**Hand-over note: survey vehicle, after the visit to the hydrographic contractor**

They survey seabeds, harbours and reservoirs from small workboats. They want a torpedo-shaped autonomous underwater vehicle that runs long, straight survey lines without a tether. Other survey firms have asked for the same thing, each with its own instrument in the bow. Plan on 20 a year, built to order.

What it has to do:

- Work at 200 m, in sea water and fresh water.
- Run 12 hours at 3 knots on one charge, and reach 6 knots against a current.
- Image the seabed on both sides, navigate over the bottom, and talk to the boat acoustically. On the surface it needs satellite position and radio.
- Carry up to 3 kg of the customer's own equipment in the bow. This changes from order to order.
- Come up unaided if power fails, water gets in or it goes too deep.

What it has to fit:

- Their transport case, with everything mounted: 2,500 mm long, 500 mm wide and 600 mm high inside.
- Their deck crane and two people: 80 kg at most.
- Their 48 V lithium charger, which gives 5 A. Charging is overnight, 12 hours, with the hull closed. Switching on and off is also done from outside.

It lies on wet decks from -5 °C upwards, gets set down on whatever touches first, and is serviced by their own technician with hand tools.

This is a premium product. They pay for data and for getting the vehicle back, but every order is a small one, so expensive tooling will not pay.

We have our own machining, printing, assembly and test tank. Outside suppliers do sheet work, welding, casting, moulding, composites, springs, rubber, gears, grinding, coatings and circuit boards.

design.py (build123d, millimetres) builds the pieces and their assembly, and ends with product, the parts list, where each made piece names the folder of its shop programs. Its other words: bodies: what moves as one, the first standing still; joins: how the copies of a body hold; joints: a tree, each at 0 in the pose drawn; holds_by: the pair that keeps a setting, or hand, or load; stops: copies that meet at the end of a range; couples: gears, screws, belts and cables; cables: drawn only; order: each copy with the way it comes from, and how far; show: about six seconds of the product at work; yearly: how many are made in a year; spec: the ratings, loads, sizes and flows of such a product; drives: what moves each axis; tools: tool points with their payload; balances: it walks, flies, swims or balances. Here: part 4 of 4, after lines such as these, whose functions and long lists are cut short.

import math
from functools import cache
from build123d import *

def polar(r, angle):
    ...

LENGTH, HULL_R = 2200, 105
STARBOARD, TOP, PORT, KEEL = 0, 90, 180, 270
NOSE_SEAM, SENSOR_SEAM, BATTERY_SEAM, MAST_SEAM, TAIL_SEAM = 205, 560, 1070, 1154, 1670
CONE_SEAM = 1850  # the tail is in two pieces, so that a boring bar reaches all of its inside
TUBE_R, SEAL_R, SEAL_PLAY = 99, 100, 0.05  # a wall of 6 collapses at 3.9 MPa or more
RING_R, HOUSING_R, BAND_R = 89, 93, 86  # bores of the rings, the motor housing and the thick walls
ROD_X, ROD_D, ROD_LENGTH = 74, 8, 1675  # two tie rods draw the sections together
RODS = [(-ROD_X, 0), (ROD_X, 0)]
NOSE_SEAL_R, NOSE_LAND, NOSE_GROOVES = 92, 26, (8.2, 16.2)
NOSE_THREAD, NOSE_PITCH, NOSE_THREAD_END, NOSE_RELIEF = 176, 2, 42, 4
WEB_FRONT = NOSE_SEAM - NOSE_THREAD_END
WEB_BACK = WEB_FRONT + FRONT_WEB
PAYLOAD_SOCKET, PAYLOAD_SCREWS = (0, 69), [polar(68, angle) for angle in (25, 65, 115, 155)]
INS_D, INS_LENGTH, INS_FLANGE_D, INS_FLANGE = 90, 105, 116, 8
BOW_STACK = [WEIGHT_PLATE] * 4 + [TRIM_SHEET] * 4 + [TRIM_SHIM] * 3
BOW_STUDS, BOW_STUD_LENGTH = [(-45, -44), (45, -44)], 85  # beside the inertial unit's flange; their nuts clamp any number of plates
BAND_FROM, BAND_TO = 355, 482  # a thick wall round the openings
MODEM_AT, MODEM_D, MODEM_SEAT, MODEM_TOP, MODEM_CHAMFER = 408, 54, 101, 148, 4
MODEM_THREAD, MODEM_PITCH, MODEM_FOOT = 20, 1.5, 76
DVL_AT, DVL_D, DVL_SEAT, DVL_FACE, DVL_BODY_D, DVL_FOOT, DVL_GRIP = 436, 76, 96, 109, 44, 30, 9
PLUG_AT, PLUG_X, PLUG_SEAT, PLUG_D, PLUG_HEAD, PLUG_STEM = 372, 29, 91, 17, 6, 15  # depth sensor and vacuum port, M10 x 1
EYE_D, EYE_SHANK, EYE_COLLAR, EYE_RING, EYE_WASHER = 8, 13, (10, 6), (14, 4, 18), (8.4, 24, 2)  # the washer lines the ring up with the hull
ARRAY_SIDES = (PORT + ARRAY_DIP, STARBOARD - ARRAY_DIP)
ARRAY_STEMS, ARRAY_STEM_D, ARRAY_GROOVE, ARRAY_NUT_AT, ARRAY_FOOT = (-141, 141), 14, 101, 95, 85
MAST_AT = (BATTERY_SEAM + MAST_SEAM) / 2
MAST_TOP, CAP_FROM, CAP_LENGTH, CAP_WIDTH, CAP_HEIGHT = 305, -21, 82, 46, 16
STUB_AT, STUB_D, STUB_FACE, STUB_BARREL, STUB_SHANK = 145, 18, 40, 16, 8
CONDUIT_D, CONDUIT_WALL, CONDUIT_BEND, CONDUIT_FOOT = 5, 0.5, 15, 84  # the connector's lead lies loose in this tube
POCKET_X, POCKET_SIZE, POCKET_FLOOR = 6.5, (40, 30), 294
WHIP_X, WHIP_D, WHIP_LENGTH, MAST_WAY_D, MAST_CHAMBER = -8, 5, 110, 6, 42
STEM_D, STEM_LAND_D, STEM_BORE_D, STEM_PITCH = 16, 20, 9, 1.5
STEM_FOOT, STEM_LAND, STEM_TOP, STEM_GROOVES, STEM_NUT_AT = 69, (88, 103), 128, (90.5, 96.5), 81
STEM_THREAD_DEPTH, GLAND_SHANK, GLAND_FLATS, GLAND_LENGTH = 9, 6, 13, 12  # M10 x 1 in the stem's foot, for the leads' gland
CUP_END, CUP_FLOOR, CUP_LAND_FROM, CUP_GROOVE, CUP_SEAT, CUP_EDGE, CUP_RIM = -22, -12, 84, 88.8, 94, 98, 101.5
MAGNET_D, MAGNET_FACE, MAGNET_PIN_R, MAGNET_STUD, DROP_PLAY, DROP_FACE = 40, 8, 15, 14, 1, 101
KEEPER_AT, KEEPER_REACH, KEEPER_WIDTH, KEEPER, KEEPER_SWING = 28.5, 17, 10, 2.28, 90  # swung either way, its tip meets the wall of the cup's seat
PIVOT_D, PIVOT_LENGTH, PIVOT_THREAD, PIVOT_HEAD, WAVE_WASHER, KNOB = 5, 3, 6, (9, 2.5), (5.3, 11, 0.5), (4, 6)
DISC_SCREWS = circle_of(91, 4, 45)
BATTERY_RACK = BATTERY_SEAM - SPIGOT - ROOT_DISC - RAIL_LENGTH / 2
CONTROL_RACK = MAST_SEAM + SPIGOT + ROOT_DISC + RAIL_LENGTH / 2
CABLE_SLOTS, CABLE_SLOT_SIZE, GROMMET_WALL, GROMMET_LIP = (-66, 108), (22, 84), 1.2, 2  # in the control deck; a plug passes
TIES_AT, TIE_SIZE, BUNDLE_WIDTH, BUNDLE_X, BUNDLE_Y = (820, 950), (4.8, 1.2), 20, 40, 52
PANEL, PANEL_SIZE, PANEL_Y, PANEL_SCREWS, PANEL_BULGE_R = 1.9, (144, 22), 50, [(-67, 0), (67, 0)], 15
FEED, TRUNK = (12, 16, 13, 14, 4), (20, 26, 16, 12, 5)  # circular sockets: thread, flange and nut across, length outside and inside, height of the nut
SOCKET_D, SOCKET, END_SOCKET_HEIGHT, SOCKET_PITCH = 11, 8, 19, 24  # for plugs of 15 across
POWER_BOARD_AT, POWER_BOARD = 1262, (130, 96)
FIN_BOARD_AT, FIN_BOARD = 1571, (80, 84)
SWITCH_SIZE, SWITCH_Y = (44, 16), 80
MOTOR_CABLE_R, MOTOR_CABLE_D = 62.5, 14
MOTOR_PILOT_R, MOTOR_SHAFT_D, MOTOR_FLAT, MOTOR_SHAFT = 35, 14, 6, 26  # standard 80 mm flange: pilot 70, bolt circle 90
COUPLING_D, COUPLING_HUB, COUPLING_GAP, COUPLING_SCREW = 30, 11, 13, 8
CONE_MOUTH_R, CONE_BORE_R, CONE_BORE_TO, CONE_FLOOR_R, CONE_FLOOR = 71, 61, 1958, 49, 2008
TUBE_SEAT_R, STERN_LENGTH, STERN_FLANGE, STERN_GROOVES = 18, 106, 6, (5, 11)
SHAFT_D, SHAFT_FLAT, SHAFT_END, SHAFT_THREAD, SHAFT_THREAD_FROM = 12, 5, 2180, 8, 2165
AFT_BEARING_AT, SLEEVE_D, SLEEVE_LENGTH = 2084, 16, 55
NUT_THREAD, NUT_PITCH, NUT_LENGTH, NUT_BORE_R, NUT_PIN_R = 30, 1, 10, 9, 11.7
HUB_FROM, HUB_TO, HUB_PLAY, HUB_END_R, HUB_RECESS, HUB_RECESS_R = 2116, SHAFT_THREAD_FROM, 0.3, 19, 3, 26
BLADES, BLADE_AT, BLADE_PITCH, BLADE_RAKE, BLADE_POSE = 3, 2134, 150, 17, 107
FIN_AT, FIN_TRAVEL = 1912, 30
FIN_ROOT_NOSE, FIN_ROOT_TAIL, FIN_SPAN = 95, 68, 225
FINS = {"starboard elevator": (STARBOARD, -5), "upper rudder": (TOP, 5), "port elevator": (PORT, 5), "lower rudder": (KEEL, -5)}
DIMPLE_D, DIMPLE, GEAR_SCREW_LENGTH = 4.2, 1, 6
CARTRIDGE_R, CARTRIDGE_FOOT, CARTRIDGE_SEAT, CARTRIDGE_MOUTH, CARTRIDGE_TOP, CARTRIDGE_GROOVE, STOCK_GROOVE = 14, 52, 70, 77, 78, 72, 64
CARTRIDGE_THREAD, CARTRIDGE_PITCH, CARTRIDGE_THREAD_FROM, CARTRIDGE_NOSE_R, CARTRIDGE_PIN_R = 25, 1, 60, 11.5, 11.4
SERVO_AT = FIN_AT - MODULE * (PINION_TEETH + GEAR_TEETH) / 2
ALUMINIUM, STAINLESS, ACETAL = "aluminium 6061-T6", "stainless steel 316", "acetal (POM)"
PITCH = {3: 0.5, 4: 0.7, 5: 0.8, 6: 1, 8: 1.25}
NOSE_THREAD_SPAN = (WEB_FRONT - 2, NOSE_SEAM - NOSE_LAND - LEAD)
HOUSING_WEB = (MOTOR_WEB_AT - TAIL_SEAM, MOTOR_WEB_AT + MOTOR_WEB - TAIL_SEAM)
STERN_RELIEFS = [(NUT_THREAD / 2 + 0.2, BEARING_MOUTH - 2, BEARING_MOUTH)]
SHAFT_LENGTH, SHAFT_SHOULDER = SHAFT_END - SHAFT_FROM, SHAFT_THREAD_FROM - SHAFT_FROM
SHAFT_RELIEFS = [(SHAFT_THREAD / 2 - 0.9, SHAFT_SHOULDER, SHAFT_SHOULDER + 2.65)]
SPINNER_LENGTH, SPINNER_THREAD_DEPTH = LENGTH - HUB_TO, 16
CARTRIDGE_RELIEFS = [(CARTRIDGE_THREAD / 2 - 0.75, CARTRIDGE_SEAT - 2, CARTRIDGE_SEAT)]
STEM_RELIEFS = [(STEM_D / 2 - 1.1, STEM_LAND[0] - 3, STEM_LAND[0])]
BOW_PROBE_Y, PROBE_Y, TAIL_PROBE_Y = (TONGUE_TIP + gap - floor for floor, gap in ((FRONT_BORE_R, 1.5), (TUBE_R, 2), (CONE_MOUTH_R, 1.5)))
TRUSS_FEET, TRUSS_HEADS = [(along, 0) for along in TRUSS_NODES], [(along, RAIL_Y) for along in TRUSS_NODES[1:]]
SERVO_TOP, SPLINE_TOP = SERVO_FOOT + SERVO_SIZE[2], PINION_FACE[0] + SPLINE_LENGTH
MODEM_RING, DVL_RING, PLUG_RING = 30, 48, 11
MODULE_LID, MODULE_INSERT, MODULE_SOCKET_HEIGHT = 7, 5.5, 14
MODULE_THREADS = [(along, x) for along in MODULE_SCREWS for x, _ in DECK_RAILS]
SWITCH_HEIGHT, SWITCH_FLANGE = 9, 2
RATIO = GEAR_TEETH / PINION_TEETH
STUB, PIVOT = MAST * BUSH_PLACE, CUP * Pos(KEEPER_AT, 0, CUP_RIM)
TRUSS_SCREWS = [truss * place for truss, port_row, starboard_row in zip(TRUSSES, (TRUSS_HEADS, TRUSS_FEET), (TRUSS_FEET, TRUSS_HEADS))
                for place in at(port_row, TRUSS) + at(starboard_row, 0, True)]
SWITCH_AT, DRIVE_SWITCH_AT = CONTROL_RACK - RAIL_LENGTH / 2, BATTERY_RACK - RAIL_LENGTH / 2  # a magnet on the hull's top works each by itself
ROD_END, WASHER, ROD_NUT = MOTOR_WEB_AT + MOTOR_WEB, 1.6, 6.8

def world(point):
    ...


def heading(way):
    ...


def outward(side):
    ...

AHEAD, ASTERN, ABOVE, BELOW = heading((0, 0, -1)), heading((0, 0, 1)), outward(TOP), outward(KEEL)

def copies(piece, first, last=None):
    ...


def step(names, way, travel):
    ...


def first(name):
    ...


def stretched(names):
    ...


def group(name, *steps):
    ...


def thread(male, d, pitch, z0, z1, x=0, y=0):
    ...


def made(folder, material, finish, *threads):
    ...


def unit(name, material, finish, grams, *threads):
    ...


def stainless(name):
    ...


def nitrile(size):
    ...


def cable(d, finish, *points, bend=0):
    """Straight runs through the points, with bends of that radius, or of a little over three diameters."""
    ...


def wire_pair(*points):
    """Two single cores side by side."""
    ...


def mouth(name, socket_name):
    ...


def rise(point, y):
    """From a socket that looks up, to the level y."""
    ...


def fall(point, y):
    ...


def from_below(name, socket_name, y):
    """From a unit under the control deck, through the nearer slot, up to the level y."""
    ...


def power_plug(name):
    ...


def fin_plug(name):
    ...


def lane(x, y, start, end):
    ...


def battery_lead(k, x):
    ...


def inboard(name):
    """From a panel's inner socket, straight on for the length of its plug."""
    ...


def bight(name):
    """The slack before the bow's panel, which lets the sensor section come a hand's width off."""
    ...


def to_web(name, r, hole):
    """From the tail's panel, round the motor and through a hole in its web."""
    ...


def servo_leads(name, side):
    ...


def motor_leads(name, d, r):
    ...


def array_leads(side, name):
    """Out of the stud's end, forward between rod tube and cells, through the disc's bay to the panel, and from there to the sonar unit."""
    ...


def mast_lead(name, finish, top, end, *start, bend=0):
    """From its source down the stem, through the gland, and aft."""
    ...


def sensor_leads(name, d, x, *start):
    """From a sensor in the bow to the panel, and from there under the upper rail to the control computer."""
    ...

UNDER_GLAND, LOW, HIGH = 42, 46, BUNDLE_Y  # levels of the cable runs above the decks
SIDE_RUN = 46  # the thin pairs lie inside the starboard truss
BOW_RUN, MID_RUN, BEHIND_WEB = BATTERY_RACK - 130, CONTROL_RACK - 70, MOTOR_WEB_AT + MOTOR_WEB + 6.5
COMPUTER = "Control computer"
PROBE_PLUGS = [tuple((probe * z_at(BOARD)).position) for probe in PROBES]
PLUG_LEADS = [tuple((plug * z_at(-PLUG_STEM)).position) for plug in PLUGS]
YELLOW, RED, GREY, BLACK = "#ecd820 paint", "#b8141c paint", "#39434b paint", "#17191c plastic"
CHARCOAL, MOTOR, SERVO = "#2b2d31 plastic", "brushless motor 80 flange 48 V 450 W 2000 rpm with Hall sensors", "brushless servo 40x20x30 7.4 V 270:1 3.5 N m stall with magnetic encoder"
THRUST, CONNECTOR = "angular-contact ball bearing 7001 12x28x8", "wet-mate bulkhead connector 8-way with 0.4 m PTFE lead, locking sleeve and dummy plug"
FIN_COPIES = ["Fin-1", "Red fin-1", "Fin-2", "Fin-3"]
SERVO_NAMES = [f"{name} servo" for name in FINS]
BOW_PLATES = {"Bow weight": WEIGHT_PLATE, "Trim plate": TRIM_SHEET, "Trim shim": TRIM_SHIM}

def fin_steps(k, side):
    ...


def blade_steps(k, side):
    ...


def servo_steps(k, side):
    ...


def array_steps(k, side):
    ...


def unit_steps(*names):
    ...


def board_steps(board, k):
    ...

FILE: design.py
def probe_steps(k, way):
    """The probe on the outer disc of a rack."""
    return [step(f"Leak probe-{k + 2}", way, 20), step(copies("Bilge screw", 2 * k + 1, 2 * k + 2), way, 20)]


def panel_steps(k, way):
    sockets = [f"Feed-through-{k + 1}", f"Coded feed-through-{k + 1}", f"Trunk socket-{k + 1}", ("Sensor socket-1", "Power feed-through-1")[k]]
    nuts = copies("Ring nut", 2 * k + 1, 2 * k + 2) + copies("Trunk nut", 2 * k + 1, 2 * k + 2)
    return [group(f"panel {k + 1}", first(f"Plug panel-{k + 1}"), step(sockets, way, 20), step(nuts, [-v for v in way], 20)),
            step(f"@panel {k + 1}", way, 25), step(copies("Panel screw", 2 * k + 1, 2 * k + 2), way, 20)]


def disc_steps(k):
    root = group(f"root {k + 1}", first(f"Root disc-{k + 1}"), stretched([f"Window grommet-{k + 1}"]))
    fore, aft = (("Rack disc-1", "@root 1"), ("@root 2", "Rack disc-2"))[k]
    return [root, step(fore, AHEAD, 20), step(copies("Rail screw", 8 * k + 1, 8 * k + 4), AHEAD, 25),
            step(aft, ASTERN, 20), step(copies("Rail screw", 8 * k + 5, 8 * k + 8), ASTERN, 25)]


def side_steps(k):
    """Each side of the battery rack is screwed together on the bench, with the rails' ends against a square."""
    count = len(TRUSS_SCREWS) // 2
    screws, to_port = copies("Truss screw", count * k + 1, count * (k + 1)), len((TRUSS_HEADS, TRUSS_FEET)[k])
    rails = [f"Rack rail-{k + 3}", f"Rack rail-{k + 1}"]
    return [group(f"side {k + 1}", first(rails[k]), step(f"Rack truss-{k + 1}", outward(PORT), 15), step(screws[:to_port], outward(PORT), 20),
                  step(rails[1 - k], outward(PORT), 20), step(screws[to_port:], outward(STARBOARD), 20)), step(f"@side {k + 1}", ABOVE, 60)]


def disc_screw_steps(before, way):
    """These come in through the rack's open sides."""
    return [{"put": [f"Disc screw-{before + k + 1}"], "path": [[25 * v for v in way], heading((x, y, 0))]} for k, (x, y) in enumerate(DISC_SCREWS)]


def spigot_steps(*joints):
    return [stretched([name for k in joints for name in copies("Hull O-ring", 2 * k + 1, 2 * k + 2)]), step([f"Key pin-{k + 1}" for k in joints], BELOW, 15)]


SIDES = list(enumerate(side for side, _ in FINS.values()))
ORDER = [
    first("Tail cone-1"),
    group("shaft", first("Propeller shaft-1"), step("Thrust sleeve-1", ASTERN, 170), step("Sleeve pin-1", outward(BLADE_POSE), 25),
          step(["Shaft bearing inner-1", "Shaft bearing outer-1"], AHEAD, 230), step(["Shaft bearing inner-2", "Shaft bearing outer-2"], ASTERN, 100),
          stretched(copies("Track O-ring", 1, 2)), step("Seal track-1", ASTERN, 95)),
    group("stern tube", first("Stern tube-1"), step("@shaft", AHEAD, 180), step("Bearing nut-1", AHEAD, 220), step("Bearing nut-2", AHEAD, 220),
          *[step(name, ASTERN, 90) for name in ("Shaft seal-1", "Seal backup-1", "Shaft seal-2")], stretched(copies("Stern O-ring", 1, 2))),
    step("@stern tube", ASTERN, 310), step("Seal plate-1", ASTERN, 80), step(copies("Stern screw", 1, 4), ASTERN, 25),
    *[item for k, side in SIDES for item in fin_steps(k, side)],
    group("servo core", first("Servo core-1"), *[item for k, side in SIDES for item in servo_steps(k, side)],
          step("Leak probe-4", AHEAD, 20), step(copies("Tail probe screw", 1, 2), AHEAD, 20)),
    step("@servo core", AHEAD, 100), step(copies("Core screw", 1, 4), AHEAD, 40),
    step("Coupling hub-1", AHEAD, 20), step("Coupling screw-2", outward(BLADE_POSE), 15), step("Coupling spider-1", AHEAD, 20),
    step("Dowel-1", AHEAD, 15), stretched(copies("Cone O-ring", 1, 2)),
    group("housing", first("Motor housing-1"), stretched(copies("Web grommet", 1, 4))),
    step("@housing", AHEAD, 60), step(copies("Cone screw", 1, 8), AHEAD, 210), step("Motor mount-1", AHEAD, 190),
    group("motor", first(["Motor stator-1", "Motor rotor-1"]), step("Motor hub-1", ASTERN, 20), step("Coupling screw-1", outward(BLADE_POSE), 15)),
    step("@motor", AHEAD, 190), step(copies("Motor screw", 1, 4), AHEAD, 200), *spigot_steps(5),
    step("Anode-2", BELOW, 25), step("Anode screw-2", BELOW, 25),

    group("battery rack", first("Battery deck-1"), *unit_steps("Modem unit", "Sonar unit", "Payload computer"), *side_steps(0), *side_steps(1),
          step(copies("Battery module", 1, 3), BELOW, 30), step(copies("Module screw", 1, 12), ABOVE, 30), *disc_steps(0), *probe_steps(0, AHEAD), *panel_steps(0, AHEAD),
          step("Drive switch-1", ASTERN, 20), step(copies("Switch screw", 3, 4), ASTERN, 20),
          {"put": copies("Cable tie", 1, 4), "in_place": "tied"}),
    *[group(f"keel {k}", first(f"Rack rail-{6 + k}"), step(f"Keel weight-{k}", BELOW, 15), step(copies("Keel screw", 2 * k - 1, 2 * k), ABOVE, 30),
            step(f"Ballast block-{k}", ABOVE, 15), step(copies("Ballast screw", 2 * k - 1, 2 * k), BELOW, 30)) for k in (1, 2)],
    group("control rack", first("Control deck-1"), stretched(copies("Edge grommet", 1, 2)), step(copies("Rack rail", 5, 6), ABOVE, 30),
          step(copies("Deck screw", 1, 12), ABOVE, 30), step(copies("Deck nut", 1, 12), BELOW, 15),
          *unit_steps("Instrument converter", "Servo converter", "Motor controller", "Radio unit", COMPUTER),
          *board_steps("Power board-1", 0), *board_steps("Fin board-1", 1), step("@keel 1", BELOW, 30), step("@keel 2", BELOW, 30), *disc_steps(1),
          *probe_steps(1, ASTERN), *panel_steps(1, ASTERN), step("Magnetic switch-1", ASTERN, 20), step(copies("Switch screw", 1, 2), ASTERN, 20)),

    group("mast", first("Mast-1"), step("Radio antenna-1", ABOVE, 130), step("GNSS antenna-1", ABOVE, 20),
          step("Lead tube-1", BELOW, 55), step("Connector bush-1", ASTERN, 40), step("Mast stem-1", BELOW, 55),
          *[{"put": [name], "in_place": "poured"} for name in ("Stem potting-1", "Cap potting-1")], stretched(copies("Stem O-ring", 1, 2)),
          step("Plug O-ring-4", ASTERN, 20), step(["Mast connector-1", "Locking sleeve-1", "Dummy plug-1"], ASTERN, 40)),
    group("cup", first("Weight cup-1"), step("Face O-ring-2", BELOW, 125), step("Release magnet-1", BELOW, 135), stretched(["Cup O-ring-1"])),
    group("midbody", first("Mast hull-1"), step("@mast", ABOVE, 50), step("Mast saddle-1", BELOW, 25), step("Mast nut-1", BELOW, 25), step("Stem gland-1", BELOW, 15),
          step("@cup", BELOW, 140), step(copies("Cup screw", 1, 4), BELOW, 25), *spigot_steps(3, 4),
          step("@battery rack", AHEAD, 30), *disc_screw_steps(0, AHEAD), step("@control rack", ASTERN, 30), *disc_screw_steps(4, ASTERN),
          step(copies("Rod tube", 1, 2), AHEAD, 1250), step("Control hull-1", ASTERN, 680)),
    step("@midbody", AHEAD, 200),
    group("battery section", first("Battery hull-1"), *[item for k, side in enumerate(ARRAY_SIDES) for item in array_steps(k, side)]),
    step("@battery section", AHEAD, 950),
    group("joint ring", first("Joint ring-1"), *spigot_steps(1, 2)), step("@joint ring", AHEAD, 460),
    group("sensor section", first("Sensor hull-1"), step("Face O-ring-1", ABOVE, 15), step("Modem transducer-1", ABOVE, 40),
          group("log", first("Doppler log-1"), stretched(["Log O-ring-1", "Log body O-ring-1"])), step("@log", BELOW, 95), step(copies("Log screw", 1, 4), BELOW, 25),
          step(copies("Plug O-ring", 1, 3), BELOW, 30), step(["Depth sensor-1", "Vacuum valve-1", "Depth switch-1"], BELOW, 40),
          step("Anode-1", BELOW, 15), step("Anode screw-1", BELOW, 20)),
    step("@sensor section", AHEAD, 430),
    group("bow", first("Front ring-1"), step(copies("Dowel", 2, 3), ASTERN, 80), step(copies("Probe spacer", 1, 2), ASTERN, 80), step("Leak probe-1", ASTERN, 80),
          step(copies("Probe screw", 1, 2), ASTERN, 80), step("Feed-through-3", AHEAD, 25), step("Ring nut-5", ASTERN, 80),
          step("Inertial unit-1", ASTERN, 80), step(copies("Inertial screw", 1, 4), ASTERN, 130), step(copies("Bow stud", 1, 2), AHEAD, 20),
          *[step(f"{plate}-{k + 1}", AHEAD, 85) for plate, thickness in BOW_PLATES.items() for k in range(BOW_STACK.count(thickness))],
          step(copies("Bow washer", 1, 2), AHEAD, 20), step(copies("Bow nut", 1, 2), AHEAD, 20), *spigot_steps(0), stretched(copies("Nose O-ring", 1, 2))),
    step("@bow", AHEAD, 150),
    # Each rod is screwed home by its two nuts, locked together; then the inner nut draws the hull up.
    *[group(f"rod {k}", first(f"Tie rod-{k}"), *[step(f"{piece}-{k}", AHEAD, 25) for piece in ("Rod washer", "Rod nut", "Rod lock nut")]) for k in (1, 2)],
    *[step(f"@rod {k}", AHEAD, ROD_END) for k in (1, 2)], step("Nose-1", AHEAD, 130),

    step("Drive pin-1", outward(BLADE_POSE), 45), step("Propeller-1", ASTERN, 75), step("Spinner-1", ASTERN, 25), step("Lock screw-1", ASTERN, 35),
    *[item for k, side in SIDES for item in blade_steps(k, side)],
    step(copies("Eye washer", 1, 2), ABOVE, 15), step(copies("Eye bolt", 1, 2), ABOVE, 25),
    step("Drop weight-1", BELOW, 110), group("keeper", first("Weight keeper-1"), step("Keeper knob-1", BELOW, 15)),
    step("@keeper", BELOW, 15), step("Keeper washer-1", BELOW, 15), step("Keeper screw-1", BELOW, 20),
]

product = {
    "name": "Survey AUV 210",
    "yearly": 20,
    "pieces": {
        "Nose": made("nose", ACETAL, BLACK, thread(False, NOSE_THREAD, NOSE_PITCH, *NOSE_THREAD_SPAN[::-1])),
        "Front ring": made("front_ring", ALUMINIUM, "aluminium", thread(True, NOSE_THREAD, NOSE_PITCH, -NOSE_THREAD_END, -NOSE_LAND - NOSE_RELIEF),
                           *[thread(False, 6, PITCH[6], WEB_FRONT - NOSE_SEAM, WEB_BACK - NOSE_SEAM, x, y) for x, y in BOW_STUDS]),
        "Sensor hull": made("sensor_hull", ALUMINIUM, YELLOW),
        "Joint ring": made("joint_ring", ALUMINIUM, "aluminium"),
        "Battery hull": made("battery_hull", ALUMINIUM, YELLOW),
        "Mast hull": made("mast_hull", ALUMINIUM, YELLOW),
        "Control hull": made("control_hull", ALUMINIUM, YELLOW),
        "Motor housing": made("motor_housing", ALUMINIUM, GREY, *[thread(False, ROD_D, PITCH[ROD_D], *HOUSING_WEB, x, y) for x, y in RODS]),
        "Tail cone": made("tail_cone", ALUMINIUM, GREY, *[
            {"male": False, "d": CARTRIDGE_THREAD, "pitch": CARTRIDGE_PITCH, "from": [*polar(CARTRIDGE_SEAT, side), FIN_AT - CONE_SEAM], "to": [*polar(CONE_BORE_R, side), FIN_AT - CONE_SEAM]}
            for _, side in SIDES]),
        "Rod tube": made("rod_tube", "aluminium 6063-T6", "aluminium"),
        "Motor mount": made("motor_mount", ALUMINIUM, "aluminium"),
        "Propeller shaft": made("propeller_shaft", STAINLESS, "stainless steel", thread(True, SHAFT_THREAD, PITCH[SHAFT_THREAD], SHAFT_LENGTH, SHAFT_RELIEFS[0][2])),
        "Thrust sleeve": made("thrust_sleeve", STAINLESS, "stainless steel"),
        "Stern tube": made("stern_tube", ALUMINIUM, GREY, thread(False, NUT_THREAD, NUT_PITCH, -STERN_LENGTH, STERN_RELIEFS[0][1])),
        "Bearing nut": made("bearing_nut", "brass C360", "brass", thread(True, NUT_THREAD, NUT_PITCH, 0, NUT_LENGTH - 2)),
        "Seal plate": made("seal_plate", STAINLESS, "stainless steel"),
        "Propeller": made("propeller", "PA12", BLACK),
        "Spinner": made("spinner", ACETAL, CHARCOAL, thread(False, SHAFT_THREAD, PITCH[SHAFT_THREAD], 0, SPINNER_THREAD_DEPTH)),
        "Fin": made("fin", "PA12", "#ecc820 paint"),
        "Red fin": made("red_fin", "PA12", RED),
        "Fin plate": made("fin_plate", STAINLESS, "stainless steel"),
        "Fin stock": made("fin_stock", "stainless steel 2205", "stainless steel"),
        "Fin cartridge": made("fin_cartridge", ALUMINIUM, GREY, thread(True, CARTRIDGE_THREAD, CARTRIDGE_PITCH, CARTRIDGE_THREAD_FROM, CARTRIDGE_RELIEFS[0][1])),
        "Fin gear": made("fin_gear", "brass C360", "brass"),
        "Servo pinion": made("servo_pinion", "alloy steel 42CrMo4", "blackened steel"),
        "Servo core": made("servo_core", "PA12", "#d9d9d4 plastic"),
        "Mast": made("mast", "PA12", RED),
        "Mast stem": made("mast_stem", ALUMINIUM, "aluminium", thread(True, STEM_D, STEM_PITCH, STEM_FOOT, STEM_RELIEFS[0][1]),
                          thread(False, 10, 1, STEM_FOOT, STEM_FOOT + STEM_THREAD_DEPTH)),
        "Lead tube": made("lead_tube", STAINLESS, "stainless steel"),
        "Mast saddle": made("mast_saddle", "PA12", "#d9d9d4 plastic"),
        "Connector bush": made("connector_bush", STAINLESS, "stainless steel"),
        "Array saddle": made("array_saddle", "PA12", "#d9d9d4 plastic"),
        "Array nose": made("array_nose", "PA12", BLACK),
        "Array tail": made("array_tail", "PA12", BLACK),
        "Weight cup": made("weight_cup", ALUMINIUM, "aluminium"),
        "Drop weight": made("drop_weight", "mild steel S235", YELLOW),
        "Weight keeper": made("weight_keeper", STAINLESS, "stainless steel"),
        "Rack disc": made("rack_disc", ACETAL, "white plastic"),
        "Root disc": made("root_disc", ALUMINIUM, "aluminium"),
        "Rack truss": made("rack_truss", ALUMINIUM, "aluminium"),
        "Plug panel": made("plug_panel", ALUMINIUM, "aluminium"),
        "Rack rail": made("rack_rail", ALUMINIUM, "aluminium"),
        "Battery deck": made("battery_deck", ALUMINIUM, "aluminium"),
        "Control deck": made("control_deck", ALUMINIUM, "aluminium"),
        "Keel weight": made("keel_weight", "mild steel S235", "zinc steel"),
        "Bow weight": made("bow_weight", "mild steel S235", "zinc steel"),
        "Trim plate": made("trim_plate", "mild steel S235", "zinc steel"),
        "Trim shim": made("trim_shim", "mild steel S235", "zinc steel"),
        "Ballast block": made("ballast_block", "mild steel S235", "zinc steel"),
        "Power board": made("power_board", "FR4", "green plastic"),
        "Fin board": made("fin_board", "FR4", "green plastic"),
        "Leak probe": made("leak_probe", "FR4", "green plastic"),

        "Motor stator": unit(MOTOR, ALUMINIUM, "black paint", 1650),
        "Motor rotor": unit(MOTOR, "steel C45", "steel", 600),
        **{name: unit(f"jaw coupling hub 30 mm, bore {bore}", ALUMINIUM, "aluminium", 23,
                      {"male": False, "d": 4, "pitch": PITCH[4], "from": [COUPLING_D / 2, 0, COUPLING_HUB / 2], "to": [bore / 2, 0, COUPLING_HUB / 2]})
           for name, bore in (("Motor hub", MOTOR_SHAFT_D), ("Coupling hub", SHAFT_D))},
        "Coupling spider": unit("jaw coupling spider 30 mm, 98 Shore A, 12 N m", "TPU", "red plastic", 5),
        "Shaft bearing inner": unit(THRUST, "bearing steel 100Cr6", "steel", 7),
        "Shaft bearing outer": unit(THRUST, "bearing steel 100Cr6", "steel", 15),
        "Shaft seal": unit("spring-loaded rotary lip seal 15x26x7, PTFE-faced, 30 bar", "rubber FKM", "black rubber", 4),
        "Seal backup": unit("seal support ring 16x26x2", STAINLESS, "stainless steel", 5),
        "Seal track": unit("zirconia shaft sleeve 12x15x22, ground and polished", "ceramic", "white plastic", 8),
        "Servo case": unit(SERVO, ALUMINIUM, "#d8681c paint", 68),
        "Servo output": unit(SERVO, "steel C45", "steel", 6, thread(False, 3, PITCH[3], SPLINE_TOP, SPLINE_TOP - 6)),
        "Pinion screw": unit("flanged button head screw M3x8, ISO 7380-2", STAINLESS, "stainless steel", 0.7, thread(True, 3, PITCH[3], 0, -8)),
        "Fin bush": unit("flanged polymer plain bearing 12x14x9, ISO 3547, for use under water, 75 MPa", "PPS plastic", "#8c9298 plastic", 0.9),
        "Keeper screw": unit("low-head shoulder screw M4, shoulder 5x3", STAINLESS, "stainless steel", 2.2, thread(True, 4, PITCH[4], 0, -PIVOT_THREAD)),
        "Stem gland": unit("multi-hole compression gland M10x1 with O-ring, for leads of 3, 2 and 2 mm, 30 bar", "brass C360", "nickel", 12, thread(True, 10, 1, 0, -GLAND_SHANK)),
        "Radio antenna": unit("rod antenna 900 MHz and 2.4 GHz, 5x110", "ABS", "black plastic", 8),
        "GNSS antenna": unit("GNSS and Iridium patch antenna 25x25x8, 5 V", "ceramic", "#c9b89a plastic", 16),
        "Cap potting": unit("red epoxy potting compound", "epoxy", RED, 9),
        "Stem potting": unit("black epoxy potting compound", "epoxy", BLACK, 15),
        "Mast connector": unit(CONNECTOR, STAINLESS, "brass", 40, thread(True, 10, 1, 0, -STUB_SHANK)),
        "Locking sleeve": unit(CONNECTOR, ACETAL, "#d8202c plastic", 8),
        "Dummy plug": unit(CONNECTOR, "rubber CR", "black rubber", 9),
        "Release magnet": unit("subsea holding magnet 40x20, potted in a hard-anodised case, 48 V 3 W 200 N", ALUMINIUM, "aluminium", 140,
                               thread(True, 10, 1, CUP_FLOOR, CUP_FLOOR - MAGNET_STUD)),
        "Sonar array": unit("side-scan sonar array 900 kHz, potted, 200 m", "polyurethane", BLACK, 620, *[thread(True, 12, 1.75, TUBE_R, ARRAY_FOOT, x) for x in ARRAY_STEMS]),
        "Modem transducer": unit("acoustic modem transducer 25 kHz, potted, 200 m", "polyurethane", BLACK, 320, thread(True, MODEM_THREAD, MODEM_PITCH, MODEM_SEAT, BAND_R - 2)),
        "Doppler log": unit("Doppler velocity log 1 MHz, 12 V 4 W, 300 m", ALUMINIUM, BLACK, 450),
        "Depth sensor": unit("pressure sensor 30 bar, M10x1, 5 V", STAINLESS, "stainless steel", 20, thread(True, 10, 1, 0, -PLUG_STEM)),
        "Depth switch": unit("pressure switch, closes at 22 bar, M10x1, 48 V 0.1 A", STAINLESS, "stainless steel", 20, thread(True, 10, 1, 0, -PLUG_STEM)),
        "Vacuum valve": unit("vacuum port with relief valve and cap, M10x1", STAINLESS, "stainless steel", 18, thread(True, 10, 1, 0, -PLUG_STEM)),
        "Anode": unit("zinc disc anode 24 mm", "zinc", "zinc", 19),
        "Eye washer": unit("large washer M8, 8.4x24x2", STAINLESS, "stainless steel", 6),
        "Eye bolt": unit("lifting eye bolt M8, DIN 580, 140 kg", STAINLESS, "stainless steel", 60, thread(True, EYE_D, PITCH[EYE_D], 0, -EYE_SHANK)),
        "Inertial unit": unit("fibre-optic inertial navigation unit, 12 V 12 W", ALUMINIUM, "#54407c paint", 1500),
        "Battery module": unit("lithium-ion battery module 13S4P 48 V 14 Ah with protection board, thermistor and brass inserts", "PVC", "#2f6fc0 plastic", 3300,
                               *[thread(False, 4, PITCH[4], 0, -MODULE_INSERT, x, y) for x, y in MODULE_THREADS]),
        "Modem unit": unit("acoustic modem electronics with backup cell, 12 V 2 W, 25 W sending", ALUMINIUM, "#3c4650 paint", 320),
        "Sonar unit": unit("side-scan sonar electronics, 12 V 8 W", ALUMINIUM, "#3c4650 paint", 320),
        "Payload computer": unit("fanless payload computer, 12 V 10 W", ALUMINIUM, "#20242a paint", 340),
        "Radio unit": unit("radio, wireless LAN, Iridium and GNSS module with backup cell, 12 V 3 W", ALUMINIUM, "#8c9298 paint", 170),
        COMPUTER: unit("fanless control computer with Ethernet switch and switched sensor outputs, 12 V 8 W", ALUMINIUM, "#20242a paint", 320),
        "Instrument converter": unit("DC-DC converter 48 V to 12 V 100 W", ALUMINIUM, "aluminium", 230),
        "Servo converter": unit("DC-DC converter 48 V to 7.4 V 100 W", ALUMINIUM, "aluminium", 230),
        "Motor controller": unit("brushless motor controller 48 V 15 A, 30 A peak, CAN", ALUMINIUM, "#a02020 paint", 240),
        **{name: unit("latching reed switch 100 V 0.5 A", "ABS", "black plastic", 6) for name in ("Magnetic switch", "Drive switch")},
        "Board spacer": unit("nylon spacer 3.2x6x5", "PA6", "white plastic", 0.1),
        "Probe spacer": unit("nylon spacer 3.2x6x4", "PA6", "white plastic", 0.1),
        **{name: unit(kind, "brass C360", "nickel", grams, thread(True, size[0], 1, 0, -size[3])) for name, (kind, size, grams) in {
            "Feed-through": ("M12 panel feed-through, 8-way, A-coded, 2 A", FEED, 14),
            "Coded feed-through": ("M12 panel feed-through, 4-way, D-coded, 4 A", FEED, 14),
            "Trunk socket": ("circular panel feed-through M20, 12-way, 5 A", TRUNK, 30),
            "Sensor socket": ("circular panel feed-through M20, 15-way, 5 A", TRUNK, 30),
            "Power feed-through": ("circular panel feed-through M20, 3-way, 250 V 30 A", TRUNK, 34)}.items()},
        **{name: unit(f"knurled ring nut M{d}x1", "brass C360", "nickel", grams, thread(False, d, 1, 0, height))
           for name, (d, *_, height), grams in (("Ring nut", FEED, 3), ("Trunk nut", TRUNK, 9))},
        "Edge grommet": unit("edge grommet strip for 3.5 mm plate", "rubber EPDM", "black rubber", 2),
        "Window grommet": unit("edge grommet strip for 6.4 mm plate", "rubber EPDM", "black rubber", 5),
        "Web grommet": unit("sleeve grommet 14x12", "rubber EPDM", "black rubber", 1),
        "Cable tie": unit("releasable cable tie 4.8x120", "PA6", "black plastic", 1),
        # The rings of hull, nose and cone are ISO 3601-1 sizes 264, 262 and 259; they are drawn as they sit, stretched on their grooves.
        **{name: nitrile(size) for name, size in {
            "Hull O-ring": "190.09x3.53", "Nose O-ring": "177.39x3.53", "Cone O-ring": "158.34x3.53", "Stern O-ring": "32.5x2", "Cartridge O-ring": "24.5x2",
            "Stock O-ring": "11.5x1.8", "Track O-ring": "9.5x1.5", "Stem O-ring": "16.5x2", "Cup O-ring": "48.5x2", "Array O-ring": "11x1.8", "Face O-ring": f"{MODEM_RING}x2",
            "Log O-ring": f"{DVL_RING}x2", "Log body O-ring": "40.5x2", "Plug O-ring": f"{PLUG_RING}x2"}.items()},
        # Screws and nuts are A4, set with a medium thread locker; those in acetal and nylon go in dry, those of the cup in a sealing PTFE paste.
        **{name: stainless(size) for name, size in {
            "Key pin": "ISO2338 3x8", "Dowel": "ISO2338 4x12", "Sleeve pin": "ISO2338 3x16", "Drive pin": "ISO2338 4x22",
            "Tie rod": f"ROD M8x{ROD_LENGTH}", "Rod washer": "ISO7089 M8", "Rod nut": "ISO4032 M8", "Rod lock nut": "ISO4035 M8",
            "Mast nut": "ISO4035 M16x1.5", "Array nut": "ISO4035 M12",
            "Cone screw": "ISO4762 M5x25", "Motor screw": "ISO4762 M5x60", "Coupling screw": "ISO4026 M4x8", "Stern screw": "ISO7380 M3x16",
            "Fin screw": "ISO7380 M4x10", "Gear screw": f"ISO4026 M4x{GEAR_SCREW_LENGTH}", "Core screw": "ISO4762 M4x12", "Servo screw": "TAPPING 2.9x9.5",
            "Log screw": "ISO4762 M4x16", "Anode screw": "ISO7380 M4x8", "Cup screw": "ISO4762 M4x10", "Keeper knob": "ISO2338 4x6", "Keeper washer": "DIN137 M5",
            "Bow stud": f"ROD M6x{BOW_STUD_LENGTH}", "Bow washer": "ISO7089 M6", "Bow nut": "ISO4032 M6", "Ballast screw": "ISO4762 M4x20",
            "Inertial screw": "ISO4762 M5x16", "Rail screw": "ISO4762 M5x16", "Disc screw": "ISO4762 M4x16", "Truss screw": "ISO7380 M4x10",
            "Module screw": "ISO4762 M4x20", "Deck screw": "ISO4762 M4x20", "Deck nut": "ISO4032 M4", "Keel screw": "ISO4762 M4x16", "Unit screw": "ISO4762 M3x6",
            "Board screw": "ISO4762 M3x10", "Board washer": "ISO7089 M3", "Probe screw": "ISO4762 M3x12", "Switch screw": "ISO4762 M3x8", "Panel screw": "ISO4762 M3x8",
            "Bilge screw": "ISO4762 M3x8", "Tail probe screw": "TAPPING 2.9x9.5", "Lock screw": "ISO4762 M3x25"}.items()},
    },
    "bodies": {
        "hull": ["Mast hull-1"],
        "propeller": ["Motor rotor-1", "Motor hub-1", "Coupling hub-1", "Coupling spider-1", *copies("Coupling screw", 1, 2), "Propeller shaft-1", "Thrust sleeve-1",
                      "Sleeve pin-1", *copies("Shaft bearing inner", 1, 2), "Seal track-1", *copies("Track O-ring", 1, 2), "Drive pin-1", "Propeller-1", "Spinner-1", "Lock screw-1"],
        "keeper": ["Weight keeper-1", "Keeper knob-1"],
        **{name: [FIN_COPIES[k], *[f"{piece}-{k + 1}" for piece in ("Fin plate", "Fin screw", "Fin stock", "Fin gear", "Gear screw")]] for k, name in enumerate(FINS)},
        **{name: [f"{piece}-{k + 1}" for piece in ("Servo output", "Servo pinion", "Pinion screw")] for k, name in enumerate(SERVO_NAMES)},
    },
    "joins": [
        # Bearings and lip seals are drawn at their nominal size; their grip lies in their own tolerances, and shoulders locate them
        *[[f"Key pin-{k + 1}", ring, "press"] for k, ring in enumerate(("Front ring-1", "Joint ring-1", "Joint ring-1", "Mast hull-1", "Mast hull-1", "Motor housing-1"))],
        ["Dowel-1", "Tail cone-1", "press"], ["Dowel-2", "Front ring-1", "press"], ["Dowel-3", "Front ring-1", "press"],
        *[[name, "Propeller shaft-1", "press"] for name in ("Sleeve pin-1", "Drive pin-1", *copies("Shaft bearing inner", 1, 2))],
        *[[name, "Stern tube-1", "press"] for name in copies("Shaft seal", 1, 2)], ["Seal track-1", "Propeller shaft-1", "glue"],
        *[[f"Fin plate-{k + 1}", name, "glue"] for k, name in enumerate(FIN_COPIES)],
        *[[f"Fin bush-{k + 1}", f"Fin cartridge-{k // 2 + 1}", "press"] for k in range(8)], ["Keeper knob-1", "Weight keeper-1", "press"],
        *[[name, "Mast-1", "glue"] for name in ("Mast stem-1", "Connector bush-1", "GNSS antenna-1", "Cap potting-1", "Stem potting-1")],  # epoxy
        *[["Lead tube-1", name, "glue"] for name in ("Connector bush-1", "Stem potting-1")],
        *[["Radio antenna-1", potting, "glue"] for potting in ("Cap potting-1", "Stem potting-1")],  # it stands free in its bore, potted at both ends
        *[[f"{cap}-{k}", f"Sonar array-{k}", "glue"] for k in (1, 2) for cap in ("Array nose", "Array tail")],
        ["Drop weight-1", "Release magnet-1", "magnet"],
        *[[f"Cable tie-{k + 1}", f"Rack rail-{3 + k % 2}", "tie"] for k in range(4)],
    ],
    "joints": [
        {"name": "propeller", "type": "hinge", "on": "hull", "moves": "propeller", "at": world((0, 0, AFT_BEARING_AT)), "axis": AHEAD},
        *[{"name": name, "type": "hinge", "on": "hull", "moves": name, "at": world((*polar(CARTRIDGE_SEAT, side), FIN_AT)), "axis": outward(side),
           "range": [-FIN_TRAVEL - helm, FIN_TRAVEL - helm]} for name, (side, helm) in FINS.items()],
        *[{"name": SERVO_NAMES[k], "type": "hinge", "on": "hull", "moves": SERVO_NAMES[k], "at": world((*polar(SERVO_TOP, side), SERVO_AT)), "axis": outward(side)} for k, side in SIDES],
        {"name": "keeper", "type": "hinge", "on": "hull", "moves": "keeper", "at": world(tuple(PIVOT.position)), "axis": BELOW,
         "range": [-KEEPER_SWING, KEEPER_SWING], "holds_by": ["Keeper washer-1", "Weight keeper-1"]},
    ],
    "stops": [{"joint": "keeper", "at": way * KEEPER_SWING, "between": ["Weight keeper-1", "Mast hull-1"]} for way in (-1, 1)],
    "couples": [{"follows": SERVO_NAMES[k], "drive": name, "ratio": -RATIO, "between": [f"Servo pinion-{k + 1}", f"Fin gear-{k + 1}"]} for k, name in enumerate(FINS)],
    # The servos give 1.6 N m rated and 3.5 at stall, at 400 degrees a second; the spur pair doubles the torque, less 5 %.
    "drives": [
        {"joint": "propeller", "by": ["Motor stator-1", "Motor rotor-1"], "rated": 2.1, "peak": 4, "speed": 12000, "brake": False},
        *[{"joint": name, "by": [f"Servo case-{k + 1}", f"Servo output-{k + 1}"], "rated": 3, "peak": 6.6, "speed": 200, "brake": False} for k, name in enumerate(FINS)],
    ],
    "tools": [{"on": "Front ring-1", "at": world((0, 0, WEB_FRONT)), "payload_kg": 3}],
    "balances": True,
    # Rails and what hangs on them:
    #   Battery, 48 V, 42 Ah: three modules, each with its own lead, 20 A fuse and ideal diode on the power board, so that none feeds another.
    #     They are charged through the mast's connector, a 7.5 A fuse and a diode each. A suppressor clamps the rail as a module is plugged in.
    #   Switched 48 V, 30 A fuse and the main contactor (72 V DC): both converters, behind a 7.5 A fuse.
    #   Drive, from that rail through a second such contactor: the motor controller (10 A, 19 A peak, through a 30 A plug), set to coast
    #     and not to brake. The drive switch opens this contactor alone. Each contactor has its own switched precharge through a PTC.
    #   Stop: the magnetic switch feeds both coils and the release magnet (0.15 A). A wet leak probe, the over-depth switch, the computer's abort
    #     line or three minutes without its heartbeat switch all three off too, each by its own transistor, until the switch is worked again.
    #     The weight drops and the boat rises; modem and radio then run on their own cells.
    #   12 V, 8 A, from the instrument converter: both computers. The control computer feeds and reads the inertial
    #     unit, Doppler log, depth sensor, modem and radio unit; the payload computer the socket in the nose and the sonar unit, which drives both arrays.
    #   7.4 V, 13 A, from the servo converter: the fin board, which feeds and commands the four servos (3 A each at stall; their
    #     encoders are inside them) and talks to the control computer over RS-485.
    #   Motor: three phases and the Hall sensors' lead from its controller, which takes its orders over CAN. No drive has a brake.
    # The leads of bow, arrays and tail are plugged to the panel at each end of the racks, with slack to draw the hull apart; the two
    # long tubes then slide off the racks. The four servos share one plug there, and each one's own plug joins its lead behind the motor's web.
    # The mast's leads get their plugs after they have passed the gland; the connector's has no splice.
    # Each lead has several cores, or is coaxial; it is drawn as one, and without its plugs
    "cables": [
        *[battery_lead(k, x) for k, x in enumerate((-46.5, -40, -33.5))],
        cable(6, "red rubber", *rise(power_plug("motor"), HIGH), (-38, HIGH, CONTROL_RACK), *from_below("Motor controller", "supply", HIGH)[::-1]),
        cable(4, "red rubber", *rise(power_plug("instruments"), 30), *from_below("Instrument converter", "in", 30)[::-1]),
        cable(4, "red rubber", *rise(power_plug("servos"), 24), *from_below("Servo converter", "in", 24)[::-1]),
        cable(4, "red rubber", *from_below("Instrument converter", "computer", LOW), *fall(mouth(COMPUTER, "supply"), LOW)),
        cable(4, "red rubber", *from_below("Instrument converter", "payload", 38), (-13, LOW, POWER_BOARD_AT), *fall(mouth("Payload computer", "supply"), LOW)),
        cable(4, "red rubber", *from_below("Servo converter", "out", 38), *lane(42, 38, CONTROL_RACK - 20, CONTROL_RACK + 80), *fall(fin_plug("supply"), 38)),
        *motor_leads("phases", 6, 48), *motor_leads("hall", 4, 56),
        *[lead for name, (side, _) in FINS.items() for lead in servo_leads(name, side)],
        cable(3, "grey rubber", *rise(mouth("Motor controller", "link"), -60), *[(12, y, CONTROL_RACK + CABLE_SLOTS[1]) for y in (-60, LOW)], *fall(mouth(COMPUTER, "controller"), LOW)),
        cable(3, "grey rubber", *rise(power_plug("watch"), LOW), *fall(mouth(COMPUTER, "watch"), LOW)),
        cable(3, "grey rubber", *rise(fin_plug("link"), LOW), *fall(mouth(COMPUTER, "fins"), LOW)),
        cable(3, "grey rubber", *rise(mouth("Radio unit", "link"), LOW), *fall(mouth(COMPUTER, "radio"), LOW)),
        cable(4, "blue rubber", *rise(mouth("Payload computer", "link"), LOW), *fall(mouth(COMPUTER, "payload"), LOW)),
        cable(4, "blue rubber", *rise(mouth("Sonar unit", "link"), LOW), *fall(mouth("Payload computer", "sonar"), LOW)),
        cable(4, "grey rubber", *rise(mouth("Modem unit", "link"), HIGH), *fall(mouth(COMPUTER, "modem"), HIGH)),
        cable(4, "black rubber", *rise((0, MODEM_FOOT, MODEM_AT), PANEL_Y), *bight("modem")),
        cable(4, "black rubber", *inboard("modem"), *fall(mouth("Modem unit", "transducer"), PANEL_Y)),
        cable(4, "blue rubber", *lane(*PAYLOAD_SOCKET, WEB_FRONT + FEED[3], BAND_FROM - 50), *bight("nose")),
        cable(4, "blue rubber", *inboard("nose"), *lane(0, HIGH, BOW_RUN, BATTERY_RACK + 50), *fall(mouth("Payload computer", "nose"), HIGH)),
        *array_leads(ARRAY_SIDES[0], "port"), *array_leads(ARRAY_SIDES[1], "starboard"),
        *sensor_leads("ins", 4, 34, *lane(0, 0, WEB_BACK + INS_LENGTH + SOCKET, BAND_FROM - 30), (0, 30, DVL_AT)),
        *sensor_leads("dvl", 4, 40, *rise((0, SOCKET - DVL_FOOT, DVL_AT), 5)),
        *sensor_leads("depth", 3, 46, *rise(PLUG_LEADS[0], -40), (0, 20, DVL_AT)),
        cable(3, "black rubber", *rise((0, MAGNET_STUD - CUP_FLOOR, MAST_AT), 37), (24, 37, MAST_AT + 15), *fall(power_plug("magnet"), 37)),
        mast_lead("gnss", "black rubber", STUB_AT, mouth("Radio unit", "gnss"), *rise((0, POCKET_FLOOR, MAST_AT), STUB_AT + 20)),
        mast_lead("whip", "black rubber", STEM_TOP + 5, mouth("Radio unit", "whip"), *rise((0, POCKET_FLOOR - WHIP_LENGTH, MAST_AT + WHIP_X), STUB_AT + 15)),
        mast_lead("charge", "red rubber", STUB_AT, power_plug("charge"), (0, STUB_AT, MAST_AT + STUB_FACE - STUB_SHANK), bend=CONDUIT_BEND),
        *wire_pair(*lane(0, SWITCH_Y, SWITCH_AT + SWITCH_HEIGHT, SWITCH_AT + 25), *fall(power_plug("switch"), 30)),
        *wire_pair(*lane(0, SWITCH_Y, DRIVE_SWITCH_AT + SWITCH_HEIGHT, DRIVE_SWITCH_AT + 40), *lane(BUNDLE_X, HIGH + 4, BOW_RUN + 40, SWITCH_AT + 10), *fall(power_plug("drive"), HIGH + 4)),
        *wire_pair(PROBE_PLUGS[0], (0, BOW_PROBE_Y, BAND_FROM - 55), (40, -20, BAND_FROM), *bight("leak")),
        *wire_pair(*inboard("leak"), *lane(SIDE_RUN, 36, BOW_RUN, SWITCH_AT + 10), *fall(power_plug("leak 1"), 36)),
        *wire_pair(PROBE_PLUGS[1], (0, PROBE_Y, SENSOR_SEAM + 18), (40, -20, SENSOR_SEAM + 18), *lane(SIDE_RUN, 30, SENSOR_SEAM + 18, SWITCH_AT + 20), *fall(power_plug("leak 2"), 30)),
        *wire_pair(PROBE_PLUGS[2], (0, PROBE_Y, TAIL_SEAM - 24), (50, -30, TAIL_SEAM - 24), *lane(56, 30, TAIL_SEAM - 24, MID_RUN), *fall(power_plug("leak 3"), 30)),
        *wire_pair(PROBE_PLUGS[3], (0, TAIL_PROBE_Y, BEHIND_WEB), *to_web("tail leak", 58, polar(MOTOR_CABLE_R - 3.5, KEEL + 45))[::-1]),
        *wire_pair(*inboard("tail leak"), *lane(56, 36, FIN_BOARD_AT, MID_RUN), *fall(power_plug("leak 4"), 36)),
        *wire_pair(*rise(PLUG_LEADS[2], -20), *bight("overdepth")),
        *wire_pair(*inboard("overdepth"), *lane(SIDE_RUN, 42, BOW_RUN, SWITCH_AT + 30), *fall(power_plug("overdepth"), 42)),
    ],
    "order": ORDER,
    "show": [
        {"move": {"keeper": KEEPER_SWING}, "seconds": 0.4},
        {"move": {"propeller": 540, "port elevator": -30, "starboard elevator": 30}, "seconds": 1.2, "steady": True},
        {"move": {"propeller": 1260, "port elevator": 25, "starboard elevator": -25}, "seconds": 1.4, "steady": True},
        {"move": {"propeller": 1890, "port elevator": -5, "starboard elevator": 5, "upper rudder": 25, "lower rudder": -25}, "seconds": 1.2, "steady": True},
        {"move": {"propeller": 2610, "upper rudder": -35, "lower rudder": 35}, "seconds": 1.4, "steady": True},
        {"move": {"propeller": 3240, "upper rudder": 0, "lower rudder": 0, "port elevator": 0, "starboard elevator": 0}, "seconds": 1.2, "steady": True},
        {"move": {"keeper": 0}, "seconds": 0.4},
    ],
    "spec": {
        "size": [2 * FIN_SPAN, LENGTH, FIN_SPAN + MAST_TOP], "grams": 70000, "volts": 48, "watts": 167, "run_hours": 12, "ip": 68,
        # 210 N of thrust from standstill at peak torque; on the shaft, 355 N of sea pressure as well; 72 N of lift on a fin at 6 knots;
        # 110 N across a fin's tip when the boat lies on deck
        "loads": [{"on": "Propeller-1", "newtons": 210, "way": AHEAD, "at": world((0, 0, HUB_TO))},
                  {"on": "Propeller shaft-1", "newtons": 565, "way": AHEAD, "at": world((0, 0, SHAFT_END))},
                  {"on": "Red fin-1", "newtons": 72, "way": outward(PORT), "at": world((0, 150, FIN_AT))},
                  {"on": "Fin-3", "newtons": 110, "way": outward(PORT), "at": world((0, -FIN_SPAN, FIN_AT))}],
    },
}
